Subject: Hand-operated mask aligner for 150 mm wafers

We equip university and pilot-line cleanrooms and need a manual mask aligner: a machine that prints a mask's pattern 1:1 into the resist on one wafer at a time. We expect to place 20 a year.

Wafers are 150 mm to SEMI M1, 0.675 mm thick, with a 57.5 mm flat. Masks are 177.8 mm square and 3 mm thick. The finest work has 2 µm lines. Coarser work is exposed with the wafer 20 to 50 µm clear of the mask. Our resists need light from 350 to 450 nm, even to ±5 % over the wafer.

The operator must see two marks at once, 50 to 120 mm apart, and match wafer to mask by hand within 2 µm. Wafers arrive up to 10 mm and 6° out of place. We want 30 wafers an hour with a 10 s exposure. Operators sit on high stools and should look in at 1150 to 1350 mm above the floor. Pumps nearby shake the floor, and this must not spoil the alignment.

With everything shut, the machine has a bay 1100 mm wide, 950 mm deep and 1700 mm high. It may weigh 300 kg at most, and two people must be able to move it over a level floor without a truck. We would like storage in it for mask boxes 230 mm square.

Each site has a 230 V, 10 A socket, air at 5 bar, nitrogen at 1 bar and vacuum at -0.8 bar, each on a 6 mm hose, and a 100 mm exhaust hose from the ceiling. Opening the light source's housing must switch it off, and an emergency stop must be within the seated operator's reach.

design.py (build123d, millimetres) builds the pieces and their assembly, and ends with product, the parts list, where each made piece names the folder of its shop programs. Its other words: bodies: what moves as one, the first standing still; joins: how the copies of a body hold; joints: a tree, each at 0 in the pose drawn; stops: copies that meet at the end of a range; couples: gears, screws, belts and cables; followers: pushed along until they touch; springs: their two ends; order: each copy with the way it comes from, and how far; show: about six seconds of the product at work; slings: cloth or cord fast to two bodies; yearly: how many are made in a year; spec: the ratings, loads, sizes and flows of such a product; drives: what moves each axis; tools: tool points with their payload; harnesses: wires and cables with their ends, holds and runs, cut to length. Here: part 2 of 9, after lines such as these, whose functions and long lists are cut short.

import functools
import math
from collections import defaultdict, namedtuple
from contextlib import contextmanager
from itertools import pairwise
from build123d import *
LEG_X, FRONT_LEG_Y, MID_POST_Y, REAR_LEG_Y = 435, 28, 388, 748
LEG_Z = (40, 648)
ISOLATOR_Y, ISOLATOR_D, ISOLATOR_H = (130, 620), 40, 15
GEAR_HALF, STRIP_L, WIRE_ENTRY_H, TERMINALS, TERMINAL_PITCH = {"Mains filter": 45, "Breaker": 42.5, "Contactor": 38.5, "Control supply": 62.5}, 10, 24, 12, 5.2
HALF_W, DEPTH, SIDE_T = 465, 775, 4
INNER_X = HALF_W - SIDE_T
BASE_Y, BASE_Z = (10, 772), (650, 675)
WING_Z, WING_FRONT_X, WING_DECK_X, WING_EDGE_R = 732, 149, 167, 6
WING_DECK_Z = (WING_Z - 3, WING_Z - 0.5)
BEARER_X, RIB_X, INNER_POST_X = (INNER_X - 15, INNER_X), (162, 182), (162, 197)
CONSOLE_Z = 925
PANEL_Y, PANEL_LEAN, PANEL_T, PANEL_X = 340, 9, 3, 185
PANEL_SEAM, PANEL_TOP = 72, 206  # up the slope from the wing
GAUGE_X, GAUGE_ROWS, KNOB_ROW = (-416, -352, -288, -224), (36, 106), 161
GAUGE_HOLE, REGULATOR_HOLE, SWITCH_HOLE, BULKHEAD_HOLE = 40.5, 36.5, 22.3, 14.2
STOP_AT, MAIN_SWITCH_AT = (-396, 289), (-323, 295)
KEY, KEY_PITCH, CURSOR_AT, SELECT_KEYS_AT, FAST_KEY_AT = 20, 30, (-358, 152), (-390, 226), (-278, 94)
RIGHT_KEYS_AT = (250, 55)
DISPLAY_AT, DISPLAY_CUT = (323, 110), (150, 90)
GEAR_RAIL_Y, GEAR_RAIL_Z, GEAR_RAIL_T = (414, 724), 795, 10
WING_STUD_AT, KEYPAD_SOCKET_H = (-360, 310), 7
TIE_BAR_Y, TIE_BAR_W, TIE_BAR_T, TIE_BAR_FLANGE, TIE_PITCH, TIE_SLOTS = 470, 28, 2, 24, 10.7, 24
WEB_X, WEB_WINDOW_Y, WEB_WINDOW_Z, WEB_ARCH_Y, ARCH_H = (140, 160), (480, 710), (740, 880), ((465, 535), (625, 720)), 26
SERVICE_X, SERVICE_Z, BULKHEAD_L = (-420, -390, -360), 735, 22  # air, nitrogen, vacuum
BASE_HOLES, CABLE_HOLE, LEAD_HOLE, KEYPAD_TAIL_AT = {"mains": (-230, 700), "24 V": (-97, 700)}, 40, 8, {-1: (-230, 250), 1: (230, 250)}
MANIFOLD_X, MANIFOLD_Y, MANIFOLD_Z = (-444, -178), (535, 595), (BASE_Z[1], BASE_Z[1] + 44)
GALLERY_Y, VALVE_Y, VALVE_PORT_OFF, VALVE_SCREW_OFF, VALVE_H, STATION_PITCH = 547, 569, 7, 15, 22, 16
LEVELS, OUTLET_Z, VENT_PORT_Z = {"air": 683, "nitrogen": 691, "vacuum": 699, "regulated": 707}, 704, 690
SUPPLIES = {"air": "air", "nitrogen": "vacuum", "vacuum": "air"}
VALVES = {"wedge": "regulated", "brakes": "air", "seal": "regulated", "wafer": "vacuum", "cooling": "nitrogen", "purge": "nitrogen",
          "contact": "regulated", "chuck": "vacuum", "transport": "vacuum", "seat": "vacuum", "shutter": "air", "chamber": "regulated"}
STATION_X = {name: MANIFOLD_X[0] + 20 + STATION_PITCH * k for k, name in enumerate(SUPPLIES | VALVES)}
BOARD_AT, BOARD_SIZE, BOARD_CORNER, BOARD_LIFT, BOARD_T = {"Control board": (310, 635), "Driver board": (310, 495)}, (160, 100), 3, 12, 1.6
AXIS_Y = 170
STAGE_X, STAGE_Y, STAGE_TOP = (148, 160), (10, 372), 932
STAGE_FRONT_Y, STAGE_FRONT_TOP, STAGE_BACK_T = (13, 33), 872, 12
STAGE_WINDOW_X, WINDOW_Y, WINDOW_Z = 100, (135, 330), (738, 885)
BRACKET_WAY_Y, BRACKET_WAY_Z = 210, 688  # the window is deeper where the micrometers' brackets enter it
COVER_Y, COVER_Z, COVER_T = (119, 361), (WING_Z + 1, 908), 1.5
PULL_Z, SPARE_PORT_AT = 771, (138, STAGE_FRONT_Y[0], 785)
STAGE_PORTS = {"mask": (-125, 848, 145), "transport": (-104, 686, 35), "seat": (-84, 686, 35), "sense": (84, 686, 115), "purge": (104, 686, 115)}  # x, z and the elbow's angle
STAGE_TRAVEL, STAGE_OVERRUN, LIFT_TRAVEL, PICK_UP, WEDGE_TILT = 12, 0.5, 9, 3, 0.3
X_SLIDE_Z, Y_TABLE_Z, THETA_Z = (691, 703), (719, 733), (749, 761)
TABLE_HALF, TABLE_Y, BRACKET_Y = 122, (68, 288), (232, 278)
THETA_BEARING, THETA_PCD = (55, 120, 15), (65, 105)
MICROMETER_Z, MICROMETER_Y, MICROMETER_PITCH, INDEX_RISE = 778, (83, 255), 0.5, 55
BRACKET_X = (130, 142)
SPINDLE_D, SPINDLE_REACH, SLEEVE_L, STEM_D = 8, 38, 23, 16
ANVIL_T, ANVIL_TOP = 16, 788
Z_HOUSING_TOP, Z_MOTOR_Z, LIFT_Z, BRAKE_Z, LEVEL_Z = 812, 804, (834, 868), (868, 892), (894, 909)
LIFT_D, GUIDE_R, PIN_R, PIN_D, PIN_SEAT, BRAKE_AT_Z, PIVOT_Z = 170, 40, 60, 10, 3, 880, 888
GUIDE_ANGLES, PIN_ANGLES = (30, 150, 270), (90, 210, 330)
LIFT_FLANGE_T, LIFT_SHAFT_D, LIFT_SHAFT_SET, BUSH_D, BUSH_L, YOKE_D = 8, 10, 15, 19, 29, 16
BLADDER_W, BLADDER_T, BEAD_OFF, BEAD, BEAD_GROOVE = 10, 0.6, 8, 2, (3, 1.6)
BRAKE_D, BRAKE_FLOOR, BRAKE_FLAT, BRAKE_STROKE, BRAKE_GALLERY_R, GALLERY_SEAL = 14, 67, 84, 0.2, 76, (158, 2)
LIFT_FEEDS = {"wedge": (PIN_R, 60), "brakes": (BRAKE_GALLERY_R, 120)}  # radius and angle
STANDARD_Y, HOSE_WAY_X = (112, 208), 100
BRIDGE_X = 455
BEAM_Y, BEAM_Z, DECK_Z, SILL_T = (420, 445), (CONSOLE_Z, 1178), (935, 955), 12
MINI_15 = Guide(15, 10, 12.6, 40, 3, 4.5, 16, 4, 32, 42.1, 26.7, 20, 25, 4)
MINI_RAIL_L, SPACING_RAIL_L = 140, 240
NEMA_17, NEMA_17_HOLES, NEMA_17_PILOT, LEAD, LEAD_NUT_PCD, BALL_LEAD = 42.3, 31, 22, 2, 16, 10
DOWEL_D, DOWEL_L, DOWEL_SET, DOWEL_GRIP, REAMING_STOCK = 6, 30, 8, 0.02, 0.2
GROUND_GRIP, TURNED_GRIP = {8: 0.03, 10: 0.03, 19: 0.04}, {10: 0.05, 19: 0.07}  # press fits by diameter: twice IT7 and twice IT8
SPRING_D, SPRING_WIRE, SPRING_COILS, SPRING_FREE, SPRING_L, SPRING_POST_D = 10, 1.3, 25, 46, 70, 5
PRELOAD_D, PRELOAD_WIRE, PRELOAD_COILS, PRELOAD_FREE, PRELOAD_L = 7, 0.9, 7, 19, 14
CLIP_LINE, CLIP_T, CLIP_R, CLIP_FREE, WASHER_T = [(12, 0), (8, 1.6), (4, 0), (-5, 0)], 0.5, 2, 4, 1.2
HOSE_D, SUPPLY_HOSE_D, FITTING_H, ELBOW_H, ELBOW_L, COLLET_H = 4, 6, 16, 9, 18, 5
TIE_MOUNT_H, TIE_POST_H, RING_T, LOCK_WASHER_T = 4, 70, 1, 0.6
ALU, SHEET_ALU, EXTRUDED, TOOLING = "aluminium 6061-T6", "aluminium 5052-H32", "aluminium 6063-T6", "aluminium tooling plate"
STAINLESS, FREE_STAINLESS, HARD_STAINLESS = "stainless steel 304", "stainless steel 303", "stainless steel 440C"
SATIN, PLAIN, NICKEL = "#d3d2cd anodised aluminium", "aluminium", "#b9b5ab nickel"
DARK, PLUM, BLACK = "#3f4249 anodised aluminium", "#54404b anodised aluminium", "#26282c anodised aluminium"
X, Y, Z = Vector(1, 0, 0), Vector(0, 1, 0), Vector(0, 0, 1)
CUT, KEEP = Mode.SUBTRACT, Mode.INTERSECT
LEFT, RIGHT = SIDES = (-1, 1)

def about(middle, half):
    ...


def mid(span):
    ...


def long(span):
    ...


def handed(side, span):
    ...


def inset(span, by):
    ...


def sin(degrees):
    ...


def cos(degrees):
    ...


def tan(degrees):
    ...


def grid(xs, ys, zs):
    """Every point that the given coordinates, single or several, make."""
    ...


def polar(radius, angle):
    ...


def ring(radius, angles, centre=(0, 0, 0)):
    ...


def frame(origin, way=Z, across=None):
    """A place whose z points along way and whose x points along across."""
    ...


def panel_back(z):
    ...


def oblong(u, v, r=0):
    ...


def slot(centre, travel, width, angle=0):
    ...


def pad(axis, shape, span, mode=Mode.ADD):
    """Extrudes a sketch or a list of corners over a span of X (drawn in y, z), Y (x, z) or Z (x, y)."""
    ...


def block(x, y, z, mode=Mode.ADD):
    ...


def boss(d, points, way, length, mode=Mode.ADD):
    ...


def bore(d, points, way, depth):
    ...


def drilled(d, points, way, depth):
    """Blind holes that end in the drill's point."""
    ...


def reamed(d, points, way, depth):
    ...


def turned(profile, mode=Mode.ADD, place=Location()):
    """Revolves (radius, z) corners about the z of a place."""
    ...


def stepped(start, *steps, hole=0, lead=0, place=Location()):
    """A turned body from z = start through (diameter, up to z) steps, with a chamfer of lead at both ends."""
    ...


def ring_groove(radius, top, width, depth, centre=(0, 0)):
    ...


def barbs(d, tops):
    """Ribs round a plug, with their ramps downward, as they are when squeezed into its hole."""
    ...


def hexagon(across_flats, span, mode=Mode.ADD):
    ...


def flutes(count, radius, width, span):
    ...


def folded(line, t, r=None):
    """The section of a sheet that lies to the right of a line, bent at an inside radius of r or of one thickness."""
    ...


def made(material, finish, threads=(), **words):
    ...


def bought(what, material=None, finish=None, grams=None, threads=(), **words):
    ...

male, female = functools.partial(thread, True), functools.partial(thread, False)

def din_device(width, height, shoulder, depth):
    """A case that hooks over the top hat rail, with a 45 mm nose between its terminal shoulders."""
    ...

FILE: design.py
def terminal_strip(unit):
    """Three insulated screw terminals on the end of a metal case."""
    y = (GEAR_HALF[unit] - STRIP_L, GEAR_HALF[unit])
    block(about(0, 16), y, about(WIRE_ENTRY_H, 10))
    bore(5, grid((-8, 0, 8), mid(y), WIRE_ENTRY_H + 10), -Z, 4)


MAINS_FILTER, CONTROL_SUPPLY = "mains filter 230 V 10 A, rail clip", "power supply 230 V to 24 V 240 W, rail clip"


@bought(MAINS_FILTER, "zinc steel", "zinc steel", 270)
def make_mains_filter():
    with BuildPart() as p:
        din_device(40, 2 * (GEAR_HALF["Mains filter"] - STRIP_L), 50, 66)
    return p.part


@bought(MAINS_FILTER, "PA6", "grey plastic", 15)
def make_mains_filter_terminal():
    with BuildPart() as p:
        terminal_strip("Mains filter")
    return p.part


@bought(CONTROL_SUPPLY, ALU, PLAIN, 970)
def make_control_supply():
    with BuildPart() as p:
        din_device(63, 2 * (GEAR_HALF["Control supply"] - STRIP_L), 108, 120)
    return p.part


@bought(CONTROL_SUPPLY, "PA6", "green plastic", 15)
def make_control_supply_terminal():
    with BuildPart() as p:
        terminal_strip("Control supply")
    return p.part


@bought(f"terminal block {TERMINALS} x 2.5 mm2, rail clip", "PA6", "grey plastic", 108)
def make_terminal_block():
    with BuildPart() as p:
        din_device(TERMINALS * TERMINAL_PITCH, 50, 34, 47)
        with Locations((0, 0, 47)), GridLocations(TERMINAL_PITCH, 24, TERMINALS, 2):
            Hole(1.75, 10)
    return p.part


# ---------------------------------------------------------------- Console

X_STOP_AT, Y_STOP_AT = (40, AXIS_Y + 28), (-40, AXIS_Y - 78)
X_SPRING_AT, Y_SPRING_AT, THETA_SPRING_AT = (-55, AXIS_Y - 20), (38, AXIS_Y - 8), (0, AXIS_Y - 69)
SPRING_SPAN = SPRING_L + SPRING_POST_D
LIFTING_EYES_AT, ISOLATOR_POCKET = grid(about(0, 380), (90, 700), BASE_Z[1]), ISOLATOR_D + 4


@made(TOOLING, NICKEL, [female(12, at, at - Z * long(BASE_Z)) for at in LIFTING_EYES_AT])
def make_base_plate():
    with BuildPart() as p:
        block(about(0, INNER_X), BASE_Y, BASE_Z)
        bore(ISOLATOR_POCKET, grid(about(0, LEG_X), ISOLATOR_Y, LEG_Z[1]), Z, ISOLATOR_H)
        bore(CABLE_HOLE, [(*at, BASE_Z[0]) for at in BASE_HOLES.values()], Z, long(BASE_Z))
        bore(DOWEL_D - DOWEL_GRIP, (*X_STOP_AT, BASE_Z[1]), -Z, DOWEL_SET)
        bore(12, LIFTING_EYES_AT, -Z, long(BASE_Z))
    return p.part


@made(ALU, DARK)
def make_web():
    with BuildPart() as p:
        pad(X, [(STAGE_Y[1], BASE_Z[1]), (BASE_Y[1], BASE_Z[1]), (BASE_Y[1], DECK_Z[0]), (BEAM_Y[1] + 6, DECK_Z[0]), (BEAM_Y[1] + 6, CONSOLE_Z, 5.5), (STAGE_Y[1], CONSOLE_Z)], WEB_X)
        pad(X, oblong(WEB_WINDOW_Y, WEB_WINDOW_Z, 25), WEB_X, CUT)
        for y in WEB_ARCH_Y:  # hoses pass here
            pad(X, oblong(y, about(BASE_Z[1], ARCH_H), 12), WEB_X, CUT)
    return p.part


def side_plate(side):
    top_y = PANEL_Y + (CONSOLE_Z - WING_Z) * tan(PANEL_LEAN)
    pad(X, [(BASE_Y[0], BASE_Z[0]), (DEPTH, BASE_Z[0]), (DEPTH, CONSOLE_Z), (top_y, CONSOLE_Z), (PANEL_Y, WING_Z, 2), (BASE_Y[0], WING_Z)], handed(side, (INNER_X, HALF_W)))


@made(SHEET_ALU, "#d9d2c8 anodised aluminium")
def make_side_plate_left():
    with BuildPart() as p:
        side_plate(LEFT)
    return p.part


@made(SHEET_ALU, "#d9d2c8 anodised aluminium")
def make_side_plate_right():
    with BuildPart() as p:
        side_plate(RIGHT)
    return p.part


@made(ALU, SATIN)
def make_wing_front():
    with BuildPart() as p:
        pad(X, [(0, BASE_Z[0]), (BASE_Y[0], BASE_Z[0]), (BASE_Y[0], WING_Z), (0, WING_Z, WING_EDGE_R)], (WING_FRONT_X, HALF_W))
    return p.part


@made(ALU, PLAIN)
def make_wing_bearer():
    with BuildPart() as p:
        block(BEARER_X, (BASE_Y[0], PANEL_Y - 8), (BASE_Z[1], WING_DECK_Z[0]))
    return p.part


@made(ALU, PLUM)
def make_wing_rib():
    with BuildPart() as p:
        block(RIB_X, (BASE_Y[0], PANEL_Y - 8), (BASE_Z[1], WING_DECK_Z[0]))
    return p.part


def panel_post(x):
    pad(X, [(panel_back(BASE_Z[1]), BASE_Z[1]), (402, BASE_Z[1]), (402, CONSOLE_Z), (panel_back(CONSOLE_Z), CONSOLE_Z)], x)


@made(ALU, PLAIN)
def make_outer_post():
    with BuildPart() as p:
        panel_post(BEARER_X)
    return p.part


@made(ALU, PLUM)
def make_inner_post_left():
    with BuildPart() as p:
        panel_post(handed(LEFT, INNER_POST_X))
    return p.part


@made(ALU, PLUM)
def make_inner_post_right():
    with BuildPart() as p:
        panel_post(INNER_POST_X)
    return p.part


@made(ALU, PLAIN)
def make_gear_rail():
    with BuildPart() as p:
        block((INNER_X - GEAR_RAIL_T, INNER_X), GEAR_RAIL_Y, about(GEAR_RAIL_Z, 15))
    return p.part


TIE_BAR_X = (WEB_X[1], INNER_X - GEAR_RAIL_T)
TIE_BAR_HALF = long(TIE_BAR_X) / 2
TIE_BAR_LINE = [(-TIE_BAR_HALF, -TIE_BAR_FLANGE), (-TIE_BAR_HALF, 0), (TIE_BAR_HALF, 0), (TIE_BAR_HALF, -TIE_BAR_FLANGE)]


@made(SHEET_ALU, PLAIN)
def make_tie_bar():  # spans a bay from the web to the gear rail; hoses and cables are tied between its slots
    with BuildPart() as p:
        pad(Y, folded(TIE_BAR_LINE, TIE_BAR_T), about(0, TIE_BAR_W / 2))
        with BuildSketch(), GridLocations(TIE_PITCH, 1, TIE_SLOTS, 1):
            SlotOverall(14, 4, rotation=90)
        extrude(amount=-TIE_BAR_T, mode=CUT)
    return p.part


@made(ALU, PLAIN)
def make_corner_post():
    with BuildPart() as p:
        block(BEARER_X, (BASE_Y[1] - 20, BASE_Y[1]), (BASE_Z[1], CONSOLE_Z))
    return p.part


def wing_sheet(side, z):
    block(handed(side, (WING_DECK_X, INNER_X - 0.2)), (BASE_Y[0] + 0.2, PANEL_Y - 0.5), z)
    if side == LEFT:
        bore(SWITCH_HOLE, [(*at, z[0]) for at in (STOP_AT, MAIN_SWITCH_AT)], Z, long(z))


@made(SHEET_ALU, DARK)
def make_wing_deck_left():
    with BuildPart() as p:
        wing_sheet(LEFT, WING_DECK_Z)
        pad(Z, slot(KEYPAD_TAIL_AT[LEFT], 16, LEAD_HOLE), WING_DECK_Z, CUT)
        bore(5, (*WING_STUD_AT, WING_DECK_Z[0]), Z, long(WING_DECK_Z))
    return p.part


@made(SHEET_ALU, DARK)
def make_wing_deck_right():
    with BuildPart() as p:
        wing_sheet(RIGHT, WING_DECK_Z)
        pad(Z, slot(KEYPAD_TAIL_AT[RIGHT], 16, LEAD_HOLE), WING_DECK_Z, CUT)
    return p.part


def keypad_middle(side):
    return Vector(side * mid((WING_DECK_X, INNER_X)), AXIS_Y, WING_Z)


def keypad(side, keys):
    """A foil with an embossed rim round each key, and a socket that reaches down through the deck."""
    middle = keypad_middle(side)
    with Locations(-middle):
        wing_sheet(side, (WING_DECK_Z[1], WING_Z))
        with Locations((*KEYPAD_TAIL_AT[side], WING_DECK_Z[1] - KEYPAD_SOCKET_H / 2)):
            Box(20, 5.5, KEYPAD_SOCKET_H)
    with BuildSketch() as rims, Locations([(key.X - middle.X, key.Y - middle.Y) for key in keys]):
        RectangleRounded(KEY, KEY, 2)
        RectangleRounded(KEY - 2, KEY - 2, 1, mode=CUT)
    pad(Z, rims.sketch, (0, 0.4))


@bought("membrane keypad, 9 keys, 24 V, self-adhesive", "PET", "#43464b plastic", 65)
def make_keypad_left():  # the four select keys have lamps, each between their common lead and its row
    x, y = SELECT_KEYS_AT
    select = grid([x + KEY_PITCH * k for k in range(4)], y, WING_Z)
    with BuildPart() as p:
        keypad(LEFT, select + ring(KEY_PITCH, (0, 90, 180, 270), CURSOR_AT) + [Vector(FAST_KEY_AT)])
        boss(5, [key + (6, 6) - keypad_middle(LEFT) for key in select], Z, 0.4)
    return p.part


@bought("membrane keypad, 13 keys, 24 V, self-adhesive", "PET", "#43464b plastic", 65)
def make_keypad_right():
    x, y = RIGHT_KEYS_AT
    rows = (y, y + 3 * KEY_PITCH, y + 4 * KEY_PITCH)  # the rear rows
    with BuildPart() as p:
        keypad(RIGHT, grid([x + KEY_PITCH * k for k in range(4)], rows, 0) + grid(x + 5 * KEY_PITCH, y, 0))
    return p.part


def sloping_panel(side, rise):
    block(handed(side, (PANEL_X, INNER_X - 0.2)), rise, (-PANEL_T, 0))


@made(SHEET_ALU, SATIN)
def make_supply_panel():
    with BuildPart() as p:
        sloping_panel(LEFT, (-3, PANEL_SEAM - 0.3))
        bore(GAUGE_HOLE, grid(GAUGE_X[1:], GAUGE_ROWS[0], 0), -Z, PANEL_T)
        bore(SWITCH_HOLE, (GAUGE_X[0], GAUGE_ROWS[0], 0), -Z, PANEL_T)
    return p.part


@made(SHEET_ALU, SATIN)
def make_regulator_panel():
    with BuildPart() as p:
        sloping_panel(LEFT, (PANEL_SEAM + 0.3, PANEL_TOP))
        bore(GAUGE_HOLE, grid(GAUGE_X, GAUGE_ROWS[1], 0), -Z, PANEL_T)
        bore(REGULATOR_HOLE, grid(GAUGE_X[:3], KNOB_ROW, 0), -Z, PANEL_T)
        bore(BULKHEAD_HOLE, (GAUGE_X[3], KNOB_ROW, 0), -Z, PANEL_T)
    return p.part


@made(SHEET_ALU, SATIN)
def make_display_panel():
    with BuildPart() as p:
        sloping_panel(RIGHT, (-3, PANEL_TOP))
        pad(Z, oblong(about(DISPLAY_AT[0], DISPLAY_CUT[0] / 2), about(DISPLAY_AT[1], DISPLAY_CUT[1] / 2), 1.5), (-PANEL_T, 0), CUT)
    return p.part


@bought("operator display 5.7 inch, 24 V 6 W", "ABS", "#22262a plastic", 450)
def make_operator_display():
    w, h = DISPLAY_CUT[0] / 2, DISPLAY_CUT[1] / 2
    with BuildPart() as p:
        block(about(0, w + 14), about(0, h + 10), (-30, -PANEL_T))
        pad(Z, oblong(about(0, w - 0.5), about(0, h - 0.5), 2), (-PANEL_T, 1))
        block(about(0, w - 10), about(0, h - 8), (0, 1), CUT)
    return p.part


@made(SHEET_ALU, SATIN)
def make_rear_panel():
    y = (BASE_Y[1], DEPTH)
    with BuildPart() as p:
        block(about(0, INNER_X - 0.3), y, (BASE_Z[0], CONSOLE_Z - 0.3))
        block(about(0, BRIDGE_X - 0.3), y, (BASE_Z[0], DECK_Z[1]))
        bore(BULKHEAD_HOLE, grid(SERVICE_X, y[0], SERVICE_Z), Y, long(y))
        with BuildSketch(Plane.XZ.offset(-DEPTH)):
            with Locations((BOARD_AT["Control board"][0], GEAR_RAIL_Z)), GridLocations(14, 100, 12, 2):
                SlotOverall(70, 5, rotation=90)
        extrude(amount=long(y), mode=CUT)
    return p.part


GAUGE, AIR_GAUGE = (f"panel pressure gauge 40, 0 to {bar} bar, 4 mm push-in" for bar in (4, 10))
VACUUM_GAUGE = "panel vacuum gauge 40, -1 to 0 bar, 4 mm push-in"
DIAL_D, DIAL_SWEEP = 37, (225, -45)
GAUGE_PORT, SWITCH_PORT, MASK_VALVE_PORTS = (0, 0, -38), (0, -12, -43), [(-5, 0, -50), (5, 0, -50)]
REGULATOR_PORTS = [(-11, 8, -47), (11, 8, -47), (0, -11, -47)]  # in, out, gauge


def collets(points):
    """Push-in sockets on the back of a panel unit."""
    boss(9, points, Z, COLLET_H)
    bore(HOSE_D, points, Z, 12)


def gauge_case():
    turned([(0, -33), (5, -33), (5, -24), (20, -24), (20, 0), (22.5, 0), (22.5, 2), (20.5, 4.5, 1), (DIAL_D / 2, 4.5), (DIAL_D / 2, -1), (0, -1)])
    collets([GAUGE_PORT])


def gauge_dial(divisions, parts):
    """A dial with a long tick at each division, and short ones at its parts."""
    stepped(-1, (DIAL_D, 0), (2, 1.8))
    for count, length, width in ((divisions * parts, 2, 0.4), (divisions, 4, 0.7)):
        with PolarLocations(17 - length / 2, count + 1, DIAL_SWEEP[1], long(DIAL_SWEEP), endpoint=True):
            Box(length, width, 0.6, mode=CUT)


def gauge_window():
    stepped(3, (DIAL_D, 4))


def gauge_pointer(angle):
    with Locations(Rot(0, 0, angle)):
        block((-7, 0), about(0, 1.2), (1, 1.5))
        block((0, 15), about(0, 0.6), (1, 1.5))
    boss(5, (0, 0, 0.3), Z, 2)
    bore(2, (0, 0, 0), Z, 1.8)


@bought(GAUGE, STAINLESS, "chrome", 60, [male(40, 0, -14, 1)])
def make_gauge_case():
    with BuildPart() as p:
        gauge_case()
    return p.part


@bought(GAUGE, SHEET_ALU, "white paint", 3)
def make_gauge_dial():
    with BuildPart() as p:
        gauge_dial(4, 5)
    return p.part


@bought(GAUGE, SHEET_ALU, "black paint", 0.2)
def make_gauge_pointer():
    with BuildPart() as p:
        gauge_pointer(DIAL_SWEEP[0])
    return p.part


@bought(GAUGE, "acrylic", "clear", 1.3)
def make_gauge_window():
    with BuildPart() as p:
        gauge_window()
    return p.part


@bought(AIR_GAUGE, STAINLESS, "chrome", 60, [male(40, 0, -14, 1)])
def make_air_gauge_case():
    with BuildPart() as p:
        gauge_case()
    return p.part


@bought(AIR_GAUGE, SHEET_ALU, "white paint", 3)
def make_air_gauge_dial():
    with BuildPart() as p:
        gauge_dial(5, 4)
    return p.part


@bought(AIR_GAUGE, SHEET_ALU, "black paint", 0.2)
def make_air_gauge_pointer():
    with BuildPart() as p:
        gauge_pointer(DIAL_SWEEP[0])
    return p.part


@bought(AIR_GAUGE, "acrylic", "clear", 1.3)
def make_air_gauge_window():
    with BuildPart() as p:
        gauge_window()
    return p.part


@bought(VACUUM_GAUGE, STAINLESS, "chrome", 60, [male(40, 0, -14, 1)])
def make_vacuum_gauge_case():
    with BuildPart() as p:
        gauge_case()
    return p.part


@bought(VACUUM_GAUGE, SHEET_ALU, "white paint", 3)
def make_vacuum_gauge_dial():
    with BuildPart() as p:
        gauge_dial(5, 4)
    return p.part


@bought(VACUUM_GAUGE, SHEET_ALU, "black paint", 0.2)
def make_vacuum_gauge_pointer():
    with BuildPart() as p:
        gauge_pointer(DIAL_SWEEP[1])
    return p.part


@bought(VACUUM_GAUGE, "acrylic", "clear", 1.3)
def make_vacuum_gauge_window():
    with BuildPart() as p:
        gauge_window()
    return p.part


@bought("gauge clamp ring M40 x 1", "PA6", "black plastic", 4, [female(40, 0, 6, 1)])
def make_gauge_ring():
    with BuildPart() as p:
        stepped(0, (46, 6), hole=40)
    return p.part


REGULATOR = "panel pressure regulator 0.1 to 4 bar, M36 x 1.5, locking knob, 4 mm push-in"


def regulator_body():
    pad(Z, oblong(about(0, 20), about(0, 20), 5), (-42, -PANEL_T))
    collets(REGULATOR_PORTS)


@bought(REGULATOR, "zinc", "black paint", 130, [male(36, -PANEL_T, 7, 1.5)])
def make_regulator():
    with BuildPart() as p:
        regulator_body()
        stepped(-PANEL_T, (36, 7), (10, 25))
    return p.part


@bought(REGULATOR, "acetal (POM)", "#1e90e6 plastic", 14)
def make_regulator_knob():
    with BuildPart() as p:
        turned([(5.05, 7.05), (15.5, 7.05), (14.5, 40, 1.5), (0, 40), (0, 25.05), (5.05, 25.05)])
        ring_groove(10.5, 40, 1, 0.5)
        with Locations((0, 0, 29)), PolarLocations(14.6, 14):
            Cylinder(1.8, 18)
    return p.part


@bought("regulator ring M36 x 1.5", "PA6", "black plastic", 5, [female(36, 0, 6, 1.5)])
def make_regulator_ring():
    with BuildPart() as p:
        turned([(18, 0), (21, 0), (21, 6, 1.5), (18, 6)])
    return p.part


@bought("panel needle throttle M14 x 1 with bleed and gauge port, 4 mm push-in", ALU, "nickel", 110, [male(14, -PANEL_T, 9, 1)])
def make_throttle():
    with BuildPart() as p:
        regulator_body()
        stepped(-PANEL_T, (14, 9))
        bore(9, (0, 0, 9), -Z, 4)
    return p.part


@bought("panel nut M14 x 1", "brass", "nickel", 5, [female(14, 0, 4, 1)])
def make_panel_nut():
    with BuildPart() as p:
        hexagon(19, (0, 4))
        bore(14, (0, 0, 0), Z, 4)
    return p.part


@bought("push-in bulkhead union 6 mm, M14 x 1", "brass", "nickel", 22, [male(14, 0, -18, 1)])
def make_bulkhead():
    with BuildPart() as p:
        hexagon(17, (0, 5))
        stepped(-BULKHEAD_L, (11, -18), (14, 0), (12, 10))
        bore(6, (0, 0, 10), -Z, 32)
    return p.part


@bought("switch mounting ring M22 x 1.5", "PA6", "black plastic", 3, [female(22, 0, 6, 1.5)])
def make_switch_ring():
    with BuildPart() as p:
        stepped(0, (29, 6), hole=22)
    return p.part


def operator_body(bezel):
    """The fixed part of a 22 mm panel operator, with a socket for its head."""
    turned([(0, -45), (10, -45), (10, -16), (11, -16), (11, 0), (14.8, 0), (14.8, bezel, 1.5), (6, bezel), (6, -10), (0, -10)])


MASK_VALVE = "panel lever valve 3/2, 22 mm, two positions with detent, vacuum"


@bought(MASK_VALVE, "PA6", "black plastic", 50, [male(22, 0, -16, 1.5)])
def make_mask_valve():
    with BuildPart() as p:
        operator_body(9)
        collets(MASK_VALVE_PORTS)
    return p.part


@bought(MASK_VALVE, "PA6", "black plastic", 8)
def make_mask_valve_lever():
    with BuildPart() as p:
        stepped(-9.95, (11.9, 9.05), (24, 13))
        pad(X, [(12, 13), (11, 27, 3), (-27, 25, 3), (-27, 17), (-12, 13)], about(0, 3.5))
    return p.part


MAIN_SWITCH = "panel rotary switch 22 mm, two positions with detent, 2 NO, 230 V 6 A"


@bought(MAIN_SWITCH, "PA6", "chrome", 35, [male(22, 0, -16, 1.5)])
def make_main_switch():
    with BuildPart() as p:
        operator_body(8)
    return p.part


@bought(MAIN_SWITCH, "PA6", "black plastic", 8)
def make_main_switch_knob():
    with BuildPart() as p:
        turned([(0, -9.95), (5.95, -9.95), (5.95, 8.05), (14.3, 8.05), (13.8, 22, 1.5), (0, 22)])
        flutes(12, 14.8, 3, (11, 22))
    return p.part


STOP_BUTTON = "emergency stop button 22 mm, 36 mm head, key release, 2 NC, 230 V 6 A"
STOP_STROKE = 4


@bought(STOP_BUTTON, "PA6", "chrome", 40, [male(22, 0, -16, 1.5)])
def make_stop_body():
    with BuildPart() as p:
        operator_body(9)
    return p.part


@bought(STOP_BUTTON, "PA6", "#e8353c plastic", 20)
def make_stop_head():
    with BuildPart() as p:
        turned([(0, STOP_STROKE - 10), (5.95, STOP_STROKE - 10), (5.95, 9 + STOP_STROKE), (12.5, 9 + STOP_STROKE), (12.5, 33, 2), (18, 35), (18, 42, 3), (7, 44), (0, 44)])
    return p.part


@bought(STOP_BUTTON, "brass", "nickel", 8)
def make_stop_key():
    with BuildPart() as p:
        boss(11, (0, 0, 44), Z, 1.5)
        pad(X, [(-4, 45), (4, 45), (11, 56, 4), (7, 68, 5), (-7, 68, 5), (-11, 56, 4)], about(0, 1))
        bore(5, (-1, 0, 62), X, 2)
    return p.part


@bought("emergency stop plate 60, for 22 mm", "PVC", "#f2d82e plastic", 3)
def make_stop_plate():
    with BuildPart() as p:
        stepped(0, (60, 0.8), hole=SWITCH_HOLE)
    return p.part


@bought("pressure and vacuum switch -1 to 8 bar, 24 V, 4 mm push-in", "PBT-GF30", "black plastic", 40)
def make_pressure_switch():
    with BuildPart() as p:
        pad(Z, oblong(about(0, 8), about(0, 26), 2), (-38, 0))
        collets([SWITCH_PORT])
    return p.part


FRONT_PORTS = {name: Vector(STATION_X[name], MANIFOLD_Y[0], LEVELS[level]) for name, level in (SUPPLIES | VALVES).items()}
SUPPLY_PORTS = {name: Vector(STATION_X[name], MANIFOLD_Y[1], LEVELS[name]) for name in SUPPLIES}
GALLERY_ENDS = grid(MANIFOLD_X[0], GALLERY_Y, [LEVELS[name] for name in SUPPLIES])
VALVE_X = [STATION_X[name] for name in VALVES]


@made(ALU, SATIN)
def make_manifold():
    (front, back), top = MANIFOLD_Y, MANIFOLD_Z[1]
    inlet_y, outlet_y = about(VALVE_Y, VALVE_PORT_OFF)
    with BuildPart() as p:
        block(MANIFOLD_X, MANIFOLD_Y, MANIFOLD_Z)
        drilled(4, GALLERY_ENDS, X, long(MANIFOLD_X) - 30)
        drilled(3.5, list(SUPPLY_PORTS.values()), -Y, back - GALLERY_Y)
        drilled(3, [FRONT_PORTS[name] for name in SUPPLIES], Y, GALLERY_Y - front)
        for port in (FRONT_PORTS[name] for name in VALVES):  # each crosses its gallery, unless its supply is regulated, and rises to the valve's inlet
            drilled(3.5, port, Y, inlet_y + 2 - front)
            bore(3, (port.X, inlet_y, top), -Z, top - port.Z)
        for y, z in ((outlet_y, OUTLET_Z), (VALVE_Y, VENT_PORT_Z)):
            drilled(3, grid(VALVE_X, back, z), -Y, back + 1.5 - y)
            bore(2.5, grid(VALVE_X, y, top), -Z, top - z)
    return p.part


@bought("solenoid valve 3/2, 15 mm, 24 V 2 W, manifold type with its seals", "PBT-GF30", "black plastic", 38)
def make_solenoid_valve():
    with BuildPart() as p:
        block(about(0, 19), about(0, 7.5), (0, VALVE_H))
        pad(Z, oblong(about(0, 10), about(0, 7.5), 2), (VALVE_H, 46))
        bore(2.5, grid((-VALVE_PORT_OFF, 0, VALVE_PORT_OFF), 0, 0), Z, 8)  # inlet, vent, outlet
    return p.part


def straight_fitting(hose):
    hexagon(hose + 5, (0, 6))
    stepped(-4, (5, 0), (hose + 4.5, FITTING_H - 3), (hose + 6, FITTING_H))
    bore(2.5, (0, 0, -4), Z, FITTING_H + 4)
    bore(hose, (0, 0, FITTING_H), -Z, 12)


@bought("push-in fitting M5, 4 mm", "brass", "#3f74c4 plastic", 4, [male(5, 0, -4)])
def make_hose_fitting():
    with BuildPart() as p:
        straight_fitting(HOSE_D)
    return p.part


@bought("push-in throttle fitting M5, 4 mm, acts both ways", "brass", "#3f74c4 plastic", 7, [male(5, 0, -4)])
def make_throttle_fitting():  # its needle sets the shutter's stroke to 0.1 s
    with BuildPart() as p:
        stepped(3, (6, 8), (4, 10), place=frame((0, 0, ELBOW_H), X))
        block((9, 10), about(0, 0.4), about(ELBOW_H, 2), CUT)
        straight_fitting(HOSE_D)
    return p.part


@bought("push-in fitting M5, 6 mm", "brass", "#3f74c4 plastic", 6, [male(5, 0, -4)])
def make_supply_fitting():
    with BuildPart() as p:
        straight_fitting(SUPPLY_HOSE_D)
    return p.part


@bought("blanking plug M5 with sealing ring, hexagon socket", "brass", "nickel", 1.5, [male(5, 0, -4)])
def make_port_plug():
    with BuildPart() as p:
        stepped(-4, (5, 0), (7.5, 2.5), lead=0.4)
        hexagon(2.5, (0, 2.5), CUT)
    return p.part


@bought("sealing plug M3 x 3, hexagon socket, thread precoated with locking sealant", STAINLESS, "stainless steel", 0.1, [male(3, 0, -3)])
def make_duct_plug():
    with BuildPart() as p:
        stepped(-3, (3, 0), lead=0.3)
        hexagon(1.5, (-1.2, 0), CUT)
    return p.part


def tie_bridge(top):
    block(about(0, 4.5), about(0, 3), (top - TIE_MOUNT_H, top))
    block(about(0, 2.5), about(0, 3), inset((top - TIE_MOUNT_H, top), 1.2), CUT)


@bought("self-adhesive cable tie mount 19 x 19", "PA6", "white plastic", 1)
def make_tie_mount():
    with BuildPart() as p:
        pad(Z, oblong(about(0, 9.5), about(0, 9.5), 2), (0, 1.2))
        tie_bridge(TIE_MOUNT_H)
    return p.part


@bought(f"stand-off cable tie mount, {TIE_POST_H} high, M5 stud", "PA6", "white plastic", 9, [male(5, 0, -8)])
def make_tie_post():
    with BuildPart() as p:
        stepped(-8, (5, 0), (11, TIE_POST_H - TIE_MOUNT_H))
        hexagon(13, (0, 5))
        tie_bridge(TIE_POST_H)
    return p.part


@bought("rubber sleeve grommet for a 40 mm hole, 40 x 34, 20 long", "rubber EPDM", "black rubber", 11)
def make_grommet():
    r = CABLE_HOLE / 2
    with BuildPart() as p:
        turned([(r - 3, -20, 1), (r + 0.2, -20, 1), (r + 0.2, 0), (r + 3, 0), (r + 3, 2, 1), (r - 3, 2, 1.5)])
        barbs(CABLE_HOLE + 1.2, (-15, -8))
    return p.part


@bought("push-in elbow M5, 4 mm", "brass", "#3f74c4 plastic", 6, [male(5, 0, -4)])
def make_hose_elbow():
    with BuildPart() as p:
        stepped(-4, (5, 0), (10, ELBOW_H + 6))
        stepped(0, (8, ELBOW_L - 3), (9.5, ELBOW_L), place=frame((0, 0, ELBOW_H), X))
        bore(2.5, (0, 0, -4), Z, ELBOW_H + 6)
        bore(2.4, (0, 0, ELBOW_H), X, ELBOW_L)
        bore(HOSE_D, (ELBOW_L, 0, ELBOW_H), -X, 12)
    return p.part


@bought("hexagon standoff M3 x 12, male and female", "brass", "nickel", 3, [male(3, 0, -6)])
def make_board_standoff():
    with BuildPart() as p:
        hexagon(5.5, (0, BOARD_LIFT))
        boss(3, (0, 0, 0), -Z, 6)
    return p.part


BOARD_HOLES = grid((0, *about(0, BOARD_SIZE[0] / 2 - 6)), about(0, BOARD_SIZE[1] / 2 - 6), 0)


def board():
    pad(Z, oblong(*(about(0, v / 2) for v in BOARD_SIZE), BOARD_CORNER), (0, BOARD_T))


@made("FR4", "green")
def make_control_board():
    with BuildPart() as p:
        board()
    return p.part


@made("FR4", "green")
def make_driver_board():
    with BuildPart() as p:
        board()
    return p.part


# ---------------------------------------------------------------- Guides, motors and small parts of all axes


def rail_section(guide, play=0):
    w, waist, h = guide.rail_w / 2 + play, guide.waist / 2 + play, guide.rail_h
    half = [(w, -play), (w, 0.45 * h), (waist, 0.58 * h), (waist, 0.68 * h), (w, 0.8 * h), (w, h + play)]
    return half + [(-u, v) for u, v in reversed(half)]


def guide_block(guide):
    block(about(0, guide.steel_l / 2), about(0, guide.block_w / 2), (guide.gap, guide.height))
    block(about(0, guide.block_l / 2), about(0, guide.block_w / 2 - 0.5), (guide.gap, guide.height - 0.5))
    pad(X, rail_section(guide, 0.05), about(0, guide.block_l), CUT)


MINI_GUIDE = "profile rail and carriage miniature 15, standard, 140 long, 4.61 kN"


@bought(MINI_GUIDE, "bearing steel", "ground steel", 160)
def make_mini_rail():
    with BuildPart() as p:
        pad(X, rail_section(MINI_15), about(0, MINI_RAIL_L / 2))
    return p.part


@bought(MINI_GUIDE, "bearing steel", "ground steel", 59)
def make_mini_carriage():
    with BuildPart() as p:
        guide_block(MINI_15)
    return p.part


def stepper(length, shaft):
    with BuildSketch() as flange:
        Rectangle(NEMA_17, NEMA_17)
        chamfer(flange.vertices(), 4.5)
    pad(Z, flange.sketch, length)
    if shaft:
        boss(NEMA_17_PILOT, (0, 0, 0), Z, 2)
        bore(shaft + 0.1, (0, 0, 2), -Z, 22)


FOCUS_MOTOR = "lead screw stepper motor 17 x 34, Tr8 x 2, 90 long, rear shaft with hand wheel, 24 V 1.3 A"
SCAN_MOTOR = "lead screw stepper motor 17 x 34, Tr8 x 2, 90 long, 24 V 1.3 A"
LIFT_MOTOR = "lead screw stepper motor 17 x 34, Tr8 x 2, 60 long, 24 V 1.3 A"


def lead_nut():
    stepped(-3.5, (22, 0), (10.2, 11.5), hole=8.1)


@bought(FOCUS_MOTOR, "laminated steel", "black paint", 190)
def make_focus_motor():
    with BuildPart() as p:
        stepper((-23, 0), 8)
        bore(5.1, (0, 0, 0), -Z, 23)
    return p.part


@bought(FOCUS_MOTOR, "die-cast aluminium", PLAIN, 25)
def make_focus_motor_cap():
    with BuildPart() as p:
        stepper((-34, -23), None)
        bore(5.1, (0, 0, 0), -Z, 34)
    return p.part


@bought(FOCUS_MOTOR, STAINLESS, "chrome", 110)
def make_focus_screw():
    with BuildPart() as p:
        stepped(-46, (40, -38), (5, -19.95), (8, 90))
    return p.part


@bought(FOCUS_MOTOR, "brass", "brass", 14)
def make_focus_nut():
    with BuildPart() as p:
        lead_nut()
    return p.part


@bought(SCAN_MOTOR, "laminated steel", "black paint", 215)
def make_scan_motor():
    with BuildPart() as p:
        stepper((-34, 0), 8)
    return p.part


@bought(SCAN_MOTOR, STAINLESS, "rolled steel", 35)
def make_scan_screw():
    with BuildPart() as p:
        stepped(-19.95, (8, 90))
    return p.part


@bought(SCAN_MOTOR, "brass", "brass", 14)
def make_scan_nut():
    with BuildPart() as p:
        lead_nut()
    return p.part


@bought(LIFT_MOTOR, "laminated steel", "black paint", 215)
def make_lift_motor():
    with BuildPart() as p:
        stepper((-34, 0), 8)
    return p.part


@bought(LIFT_MOTOR, STAINLESS, "rolled steel", 26)
def make_lift_screw():
    with BuildPart() as p:
        stepped(-19.95, (8, 60))
    return p.part


@bought(LIFT_MOTOR, "brass", "brass", 14)
def make_lift_nut():
    with BuildPart() as p:
        lead_nut()
    return p.part


@bought(f"ISO2338 {DOWEL_D}x{DOWEL_L}")
def make_stop_pin():
    with BuildPart() as p:
        stepped(0, (DOWEL_D, DOWEL_L))
    return p.part


@bought("ISO2338 4x12")
def make_tray_pin():
    with BuildPart() as p:
        stepped(0, (4, 12))
    return p.part


def spring_post(stud, height):
    stepped(-stud - 1, (stud, 0), (stud + 3, height - 11), (SPRING_POST_D, height - 6), (3.5, height - 4), (SPRING_POST_D, height))


@bought("spring anchor post M5, 8 x 13", FREE_STAINLESS, "stainless steel", 4, [male(5, 0, -6)])
def make_spring_post():
    with BuildPart() as p:
        spring_post(5, 13)
    return p.part


@bought("spring anchor post M8, 11 x 41", FREE_STAINLESS, "stainless steel", 28, [male(8, 0, -9)])
def make_tall_spring_post():
    with BuildPart() as p:
        spring_post(8, 41)
    return p.part


@made("spring steel", "steel")
def make_return_spring():  # a tension spring with hooks, 20 to 62 N over the stage's travel
    with BuildPart() as p:
        stepped(0, (SPRING_D, SPRING_L), hole=SPRING_D - 2 * SPRING_WIRE)
    return p.part


@made("spring steel", "steel")
def make_preload_spring():  # presses the mirror or the lamp's slide on its screws with 21 N
    with BuildPart() as p:
        stepped(0, (PRELOAD_D, PRELOAD_L), hole=PRELOAD_D - 2 * PRELOAD_WIRE)
    return p.part


@made("stainless spring steel 301", "stainless steel", flexible=True)
def make_clip():  # holds the edge of a mask, lens or mirror; its arch is bent CLIP_FREE further than it sits
    with BuildPart() as p:
        pad(Y, folded(CLIP_LINE, CLIP_T, CLIP_R), about(0, 5))
    return p.part


@bought("inductive proximity sensor 8 x 8 x 28, 2 mm on all metals, 24 V, PNP", "zinc", "black plastic", 12)
def make_home_sensor():  # each stands 1 mm from its target
    with BuildPart() as p:
        block(about(0, 14), about(0, 4), (0, 8))
    return p.part


# ---------------------------------------------------------------- Alignment stage


def stage_side(side):
    block(handed(side, STAGE_X), STAGE_Y, (BASE_Z[1], STAGE_TOP))
    for front, sill in ((WINDOW_Y[0], WINDOW_Z[0]), (BRACKET_WAY_Y, BRACKET_WAY_Z)):
        pad(X, oblong((front, WINDOW_Y[1]), (sill, WINDOW_Z[1]), 10), handed(side, STAGE_X), CUT)


def stem_thread(x, y):
    return [female(STEM_D, (x[1], y, MICROMETER_Z), (x[0], y, MICROMETER_Z), 1)]

@made(ALU, PLUM, stem_thread(handed(LEFT, STAGE_X), MICROMETER_Y[0]))
def make_stage_side_left():
    with BuildPart() as p:
        stage_side(LEFT)
        bore(STEM_D, (-STAGE_X[1], MICROMETER_Y[0], MICROMETER_Z), X, long(STAGE_X))
    return p.part


@made(ALU, PLUM)
def make_stage_side_right():
    with BuildPart() as p:
        stage_side(RIGHT)
    return p.part


@made(SHEET_ALU, "#30323a anodised aluminium")
def make_stage_cover():
    x, (front, back), (low, top) = (STAGE_X[1], STAGE_X[1] + COVER_T), COVER_Y, COVER_Z
    heel = panel_back(low) - 1  # it clears wing and panel, so that it comes off over the micrometer
    with BuildPart() as p:
        pad(X, [(front, low, 2), (heel, low, 2), (back, low + (back - heel) / tan(PANEL_LEAN)), (back, top, 2), (front, top, 2)], x)
        pad(X, slot((MICROMETER_Y[1], MICROMETER_Z), 2 * STAGE_TRAVEL, 55), x, CUT)
    return p.part


@made(ALU, "#55555a anodised aluminium")
def make_stage_front():
    with BuildPart() as p:
        block(about(0, STAGE_X[0]), STAGE_FRONT_Y, (BASE_Z[1], STAGE_FRONT_TOP))
        bore(4.2, [(x, STAGE_FRONT_Y[0], z) for x, z, _ in STAGE_PORTS.values()], Y, long(STAGE_FRONT_Y))
        bore(9, (0, STAGE_FRONT_Y[0], 712), Y, long(STAGE_FRONT_Y))
    return p.part


@made(SHEET_ALU, "#3a3f4d anodised aluminium")
def make_stage_apron():
    with BuildPart() as p:
        pad(Z, oblong(about(0, STAGE_X[0] - 0.5), (STAGE_FRONT_Y[0], 66), 1.5), (STAGE_FRONT_TOP, STAGE_FRONT_TOP + COVER_T))
    return p.part


@made(ALU, SATIN)
def make_stage_pull():
    y = STAGE_FRONT_Y[0]
    with BuildPart() as p:
        pad(Z, [(-46, y), (-46, y - 22, 6), (46, y - 22, 6), (46, y)], about(PULL_Z, 5))
        pad(Z, slot((0, y - 11), 48, 12), (PULL_Z + 3, PULL_Z + 5), CUT)
    return p.part


@made(ALU, DARK)
def make_stage_back():
    y = (STAGE_Y[1] - STAGE_BACK_T, STAGE_Y[1])
    with BuildPart() as p:
        block(about(0, STAGE_X[0]), y, (BASE_Z[1], STAGE_TOP))
        pad(Y, oblong(about(0, STAGE_WINDOW_X), (745, 890), 25), y, CUT)
        for side in SIDES:  # hoses pass here
            pad(Y, oblong(about(side * HOSE_WAY_X, 22), about(BASE_Z[1], ARCH_H), 12), y, CUT)
    return p.part


@made(ALU, BLACK)
def make_x_slide():
    with BuildPart() as p:
        pad(Z, [(-TABLE_HALF, TABLE_Y[0]), (TABLE_HALF, TABLE_Y[0]), (TABLE_HALF, BRACKET_Y[0], 6), (BRACKET_X[1], BRACKET_Y[0]), (BRACKET_X[1], TABLE_Y[1]), (-TABLE_HALF, TABLE_Y[1])], X_SLIDE_Z)
        pad(Z, slot(X_STOP_AT, 2 * (STAGE_TRAVEL + STAGE_OVERRUN) - 1, DOWEL_D + 1), X_SLIDE_Z, CUT)
        reamed(DOWEL_D - DOWEL_GRIP, (*Y_STOP_AT, X_SLIDE_Z[1]), -Z, DOWEL_SET)
    return p.part


@made(ALU, BLACK)
def make_y_table():
    notch_x, notch_y = -TABLE_HALF + ANVIL_T + 6, STANDARD_Y[0] - 3
    with BuildPart() as p:
        pad(Z, [(notch_x, TABLE_Y[0]), (TABLE_HALF, TABLE_Y[0]), (TABLE_HALF, TABLE_Y[1]), (-BRACKET_X[1], TABLE_Y[1]), (-BRACKET_X[1], BRACKET_Y[0]),
                (-TABLE_HALF, BRACKET_Y[0], 6), (-TABLE_HALF, notch_y), (notch_x, notch_y, 6)], Y_TABLE_Z)
        pad(Z, slot(Y_STOP_AT, 2 * (STAGE_TRAVEL + STAGE_OVERRUN) - 1, DOWEL_D + 1, 90), Y_TABLE_Z, CUT)
        bore(90, (0, AXIS_Y, Y_TABLE_Z[1]), -Z, 1)
    return p.part


@made(HARD_STAINLESS, "ground steel")
def make_x_anvil():
    with BuildPart() as p:
        block((-TABLE_HALF, ANVIL_T - TABLE_HALF), about(MICROMETER_Y[0], 11), (X_SLIDE_Z[1], ANVIL_TOP))
    return p.part


TIP_X = BRACKET_X[1] - SPINDLE_REACH
WEDGE_AT = (TIP_X + SPINDLE_D / 2 * (1 - cos(45)), MICROMETER_Y[1] - SPINDLE_D / 2 * sin(45))


@made(HARD_STAINLESS, "ground steel")
def make_y_wedge():  # its 45 degree face turns the spindle's travel into Y
    x, y = WEDGE_AT
    with BuildPart() as p:
        pad(Z, [(x + 16, y - 16), (x - 16, y + 16), (x - 26, y + 16), (x - 26, y - 24), (x + 16, y - 24)], (Y_TABLE_Z[1], ANVIL_TOP))
    return p.part


@made(HARD_STAINLESS, "ground steel")
def make_theta_anvil():
    with BuildPart() as p:
        block((-TIP_X, ANVIL_T - TIP_X), about(MICROMETER_Y[1], 19), (THETA_Z[1], ANVIL_TOP))
    return p.part


def micrometer_bracket(side, foot):
    top = MICROMETER_Z + 20
    pad(X, [(BRACKET_Y[0], foot), (BRACKET_Y[1], foot), (BRACKET_Y[1], top, 10), (BRACKET_Y[0], top, 10)], handed(side, BRACKET_X))
    bore(STEM_D, (side * BRACKET_X[0], MICROMETER_Y[1], MICROMETER_Z), X * side, long(BRACKET_X))


@made(ALU, BLACK, stem_thread(BRACKET_X, MICROMETER_Y[1]))
def make_y_bracket():
    with BuildPart() as p:
        micrometer_bracket(RIGHT, X_SLIDE_Z[1])
    return p.part


@made(ALU, BLACK, stem_thread(handed(LEFT, BRACKET_X), MICROMETER_Y[1]))
def make_theta_bracket():
    with BuildPart() as p:
        micrometer_bracket(LEFT, Y_TABLE_Z[1])
    return p.part


# A micrometer's pieces share one origin: on the wall that carries it, with z pointing outward.
BARREL_D, BARREL_NUT, STEM_THREAD, SPINDLE_THREAD = 45, (18, 52), (-12, 2), (32, 72)
DRUM_Z, DRUM_D, DRUM_GRIPS = (37, 98), 50, ((53, (69.5, 82.5)), (25, (84, 97)))
DRUM_SEAT = (BARREL_NUT[1] + STAGE_TRAVEL, 76)  # the drum meets the barrel when the spindle is right in, before the slide meets its pin
DRUM_TICK_R, DRUM_TICK_D, DRUM_TICK_L, DRUM_RECESS = 23.85, 1, 3.5, 14
TICK_W, TICK_DEEP, BARREL_TICKS, DRUM_TICKS = 0.4, 0.2, [SLEEVE_L + 2 + 2 * k for k in range(13)], 50
CIRCLIP_Z = -long(BRACKET_X) - STAGE_TRAVEL  # the clip meets the barrel when the spindle is right out
CIRCLIP_D, CIRCLIP_GROOVE, SPINDLE_FITS = 6, (CIRCLIP_Z - 0.75, CIRCLIP_Z), (SPINDLE_D - 0.04, SPINDLE_D + GROUND_GRIP[SPINDLE_D])  # it runs in the barrel and is pressed into the drum


@made(ALU, BLACK)
def make_micrometer_sleeve():
    with BuildPart() as p:
        stepped(0, (36, SLEEVE_L), hole=STEM_D + 0.1)
    return p.part


@made("brass C360", "satin chrome", [male(STEM_D, *STEM_THREAD, 1), female(SPINDLE_D + 2, BARREL_NUT[1], BARREL_NUT[0], MICROMETER_PITCH)])
def make_micrometer_barrel():
    with BuildPart() as p:
        stepped(STEM_THREAD[0], (STEM_D, SLEEVE_L), (BARREL_D, BARREL_NUT[1]), hole=SPINDLE_D, lead=0.7)
        bore(SPINDLE_D + 2, (0, 0, BARREL_NUT[1]), -Z, long(BARREL_NUT))
        drilled(SPINDLE_D + 2 - MICROMETER_PITCH, (0, 0, BARREL_NUT[1]), -Z, long(BARREL_NUT) + 1.5)
        with Locations(grid(0, BARREL_D / 2, BARREL_TICKS)):
            Box(8, 2 * TICK_DEEP, TICK_W, mode=CUT)
        pad(Z, [(0, BARREL_D / 2 - TICK_DEEP), *((x, BARREL_D / 2) for x in about(0, TICK_DEEP))], (SLEEVE_L, BARREL_NUT[1]), CUT)  # the line that the drum is read by
    return p.part


@made(HARD_STAINLESS, "ground steel", [male(SPINDLE_D + 2, *SPINDLE_THREAD, MICROMETER_PITCH)])
def make_micrometer_spindle():
    r = SPINDLE_FITS[0] / 2
    with BuildPart() as p:
        stepped(r - SPINDLE_REACH, (2 * r, CIRCLIP_GROOVE[0]), (CIRCLIP_D, CIRCLIP_Z), (2 * r, SPINDLE_THREAD[0]), (SPINDLE_D + 2, DRUM_SEAT[0]), (SPINDLE_FITS[1], DRUM_SEAT[1]))
        chamfer(p.edges().sort_by(Axis.Z)[-1], 0.5)
        with Locations((0, 0, r - SPINDLE_REACH)):
            Sphere(r)
    return p.part


@bought("DIN6799 6")
def make_circlip():
    with BuildPart() as p:
        stepped(0, (12, 0.7), hole=6)
        block((0, 6), about(0, 2.6), (0, 0.7), CUT)
    return p.part


@made(ALU, "#d6d6d8 anodised aluminium")
def make_micrometer_drum():  # both grips are knurled
    (start, end), r, skirt = DRUM_Z, DRUM_D / 2, BARREL_D / 2 + 0.2
    (fine, fine_z), (fast, fast_z) = DRUM_GRIPS
    with BuildPart() as p:
        turned([(skirt, start), (skirt + 0.8, start), (r, start + 7), (r, fine_z[0] - 0.5), (fine / 2, fine_z[0]), (fine / 2, fine_z[1]), (r, fast_z[0]), (fast / 2, fast_z[0]), (fast / 2, fast_z[1]),
                (fast / 2 - 1, end), (DRUM_RECESS / 2, end), (DRUM_RECESS / 2, DRUM_SEAT[1]), (SPINDLE_D / 2, DRUM_SEAT[1]), (SPINDLE_D / 2, DRUM_SEAT[0]), (skirt, DRUM_SEAT[0])])
        flutes(DRUM_TICKS, DRUM_TICK_R, DRUM_TICK_D, (start, start + DRUM_TICK_L))  # 0.01 mm each
    return p.part


@bought("ribbed push-in cap 14, head 18", "LDPE", "black plastic", 1)
def make_drum_cap():
    with BuildPart() as p:
        stepped(-6, (DRUM_RECESS - 1, 0), (18, 1.5), lead=0.5)
        barbs(DRUM_RECESS + 0.08, (-3.5, -1))
    return p.part


ROLLER_BEARING = "bolted crossed roller bearing 55 x 120 x 15, static 29.5 kN"


@bought(ROLLER_BEARING, "bearing steel", "ground steel", 620)
def make_theta_outer_ring():
    _, d, h = THETA_BEARING
    with BuildPart() as p:
        turned([(42.55, 0), (d / 2, 0), (d / 2, h), (42.55, h), (42.55, h / 2 + 3), (45.55, h / 2), (42.55, h / 2 - 3)])
    return p.part


@bought(ROLLER_BEARING, "bearing steel", "ground steel", 380)
def make_theta_inner_ring():
    d, _, h = THETA_BEARING
    with BuildPart() as p:
        turned([(42.5, 0), (d / 2, 0), (d / 2, h), (42.5, h), (42.5, h / 2 + 3), (45.5, h / 2), (42.5, h / 2 - 3)])
    return p.part


@made(ALU, BLACK)
def make_theta_plate():
    arm, seat = MICROMETER_Y[1] - AXIS_Y, THETA_Z[0] - Y_TABLE_Z[1] - THETA_BEARING[2]
    with BuildPart() as p:
        with BuildSketch() as plan:
            Circle(76)
            Polygon((0, 0), (-20, 60), (ANVIL_T - TIP_X, arm + 19), (-TIP_X, arm + 19), (-TIP_X, arm - 19), (-60, 15), align=None)
            fillet(plan.vertices().filter_by(lambda v: v.X < 0 and abs(math.hypot(v.X, v.Y) - 76) < 0.01), 10)
        extrude(amount=long(THETA_Z))
        boss(80, (0, 0, 0), -Z, seat)
        boss(THETA_BEARING[0] - 0.04, (0, 0, 0), -Z, seat + 2)  # centres it in the bearing
    return p.part


@made(ALU, BLACK)
def make_lift_housing():
    h, ceiling = Z_HOUSING_TOP - THETA_Z[1], Z_MOTOR_Z - THETA_Z[1]
    with BuildPart() as p:
        stepped(0, (124, LIFT_FLANGE_T), (100, h), hole=NEMA_17_PILOT + 0.1)
        bore(60, (0, 0, 0), Z, ceiling)
        reamed(LIFT_SHAFT_D, ring(GUIDE_R, GUIDE_ANGLES, (0, 0, h)), -Z, LIFT_SHAFT_SET + 2)
        bore(14, (0, 0, 20), Y, 60)  # for the motor's leads
    return p.part


BUSH_SEAT = BUSH_D - GROUND_GRIP[BUSH_D]
LIFT_SHAFT_SEAT = (LIFT_SHAFT_D + GROUND_GRIP[LIFT_SHAFT_D], (-LIFT_SHAFT_SET, 0))
LIFT_SHAFT_WAY = (LIFT_SHAFT_D - 0.03, (LIFT_Z[0] - Z_HOUSING_TOP, LIFT_Z[1] + LIFT_TRAVEL - Z_HOUSING_TOP))


@made(HARD_STAINLESS, "ground steel")
def make_lift_shaft():
    (seat_d, seat), (way_d, way) = LIFT_SHAFT_SEAT, LIFT_SHAFT_WAY
    with BuildPart() as p:
        stepped(seat[0], (seat_d, seat[1]), (14, way[0]), (way_d, way[1]), lead=0.6)
    return p.part


@bought("large washer M5, 15 x 1.2", STAINLESS, "stainless steel", 1.5)
def make_large_washer():
    with BuildPart() as p:
        stepped(0, (15, WASHER_T), hole=5.3)
    return p.part


@bought("linear ball bush 10 x 19 x 29", "bearing steel", "ground steel", 30)
def make_ball_bush():
    with BuildPart() as p:
        stepped(0, (BUSH_D, BUSH_L), hole=LIFT_SHAFT_D)
    return p.part


@made(ALU, BLACK)
def make_lift_body():
    h, (seal_d, cord) = long(LIFT_Z), GALLERY_SEAL
    with BuildPart() as p:
        stepped(0, (LIFT_D, h), hole=10.4)
        ring_groove(PIN_R, h, 2 * BEAD_OFF, BLADDER_T)
        ring_groove(PIN_R, h, BLADDER_W, 4)
        for r in about(PIN_R, BEAD_OFF):
            ring_groove(r, h, *BEAD_GROOVE)
        ring_groove(BRAKE_GALLERY_R, h, *BEAD_GROOVE)
        ring_groove(seal_d / 2 + 0.7 * cord, h, 1.4 * cord, 0.8 * cord)
        bore(BUSH_SEAT, ring(GUIDE_R, GUIDE_ANGLES), Z, BUSH_L)
        bore(LIFT_SHAFT_D + 1, ring(GUIDE_R, GUIDE_ANGLES), Z, h)
        bore(2.8, [polar(*at) for at in LIFT_FEEDS.values()], Z, h)
    return p.part
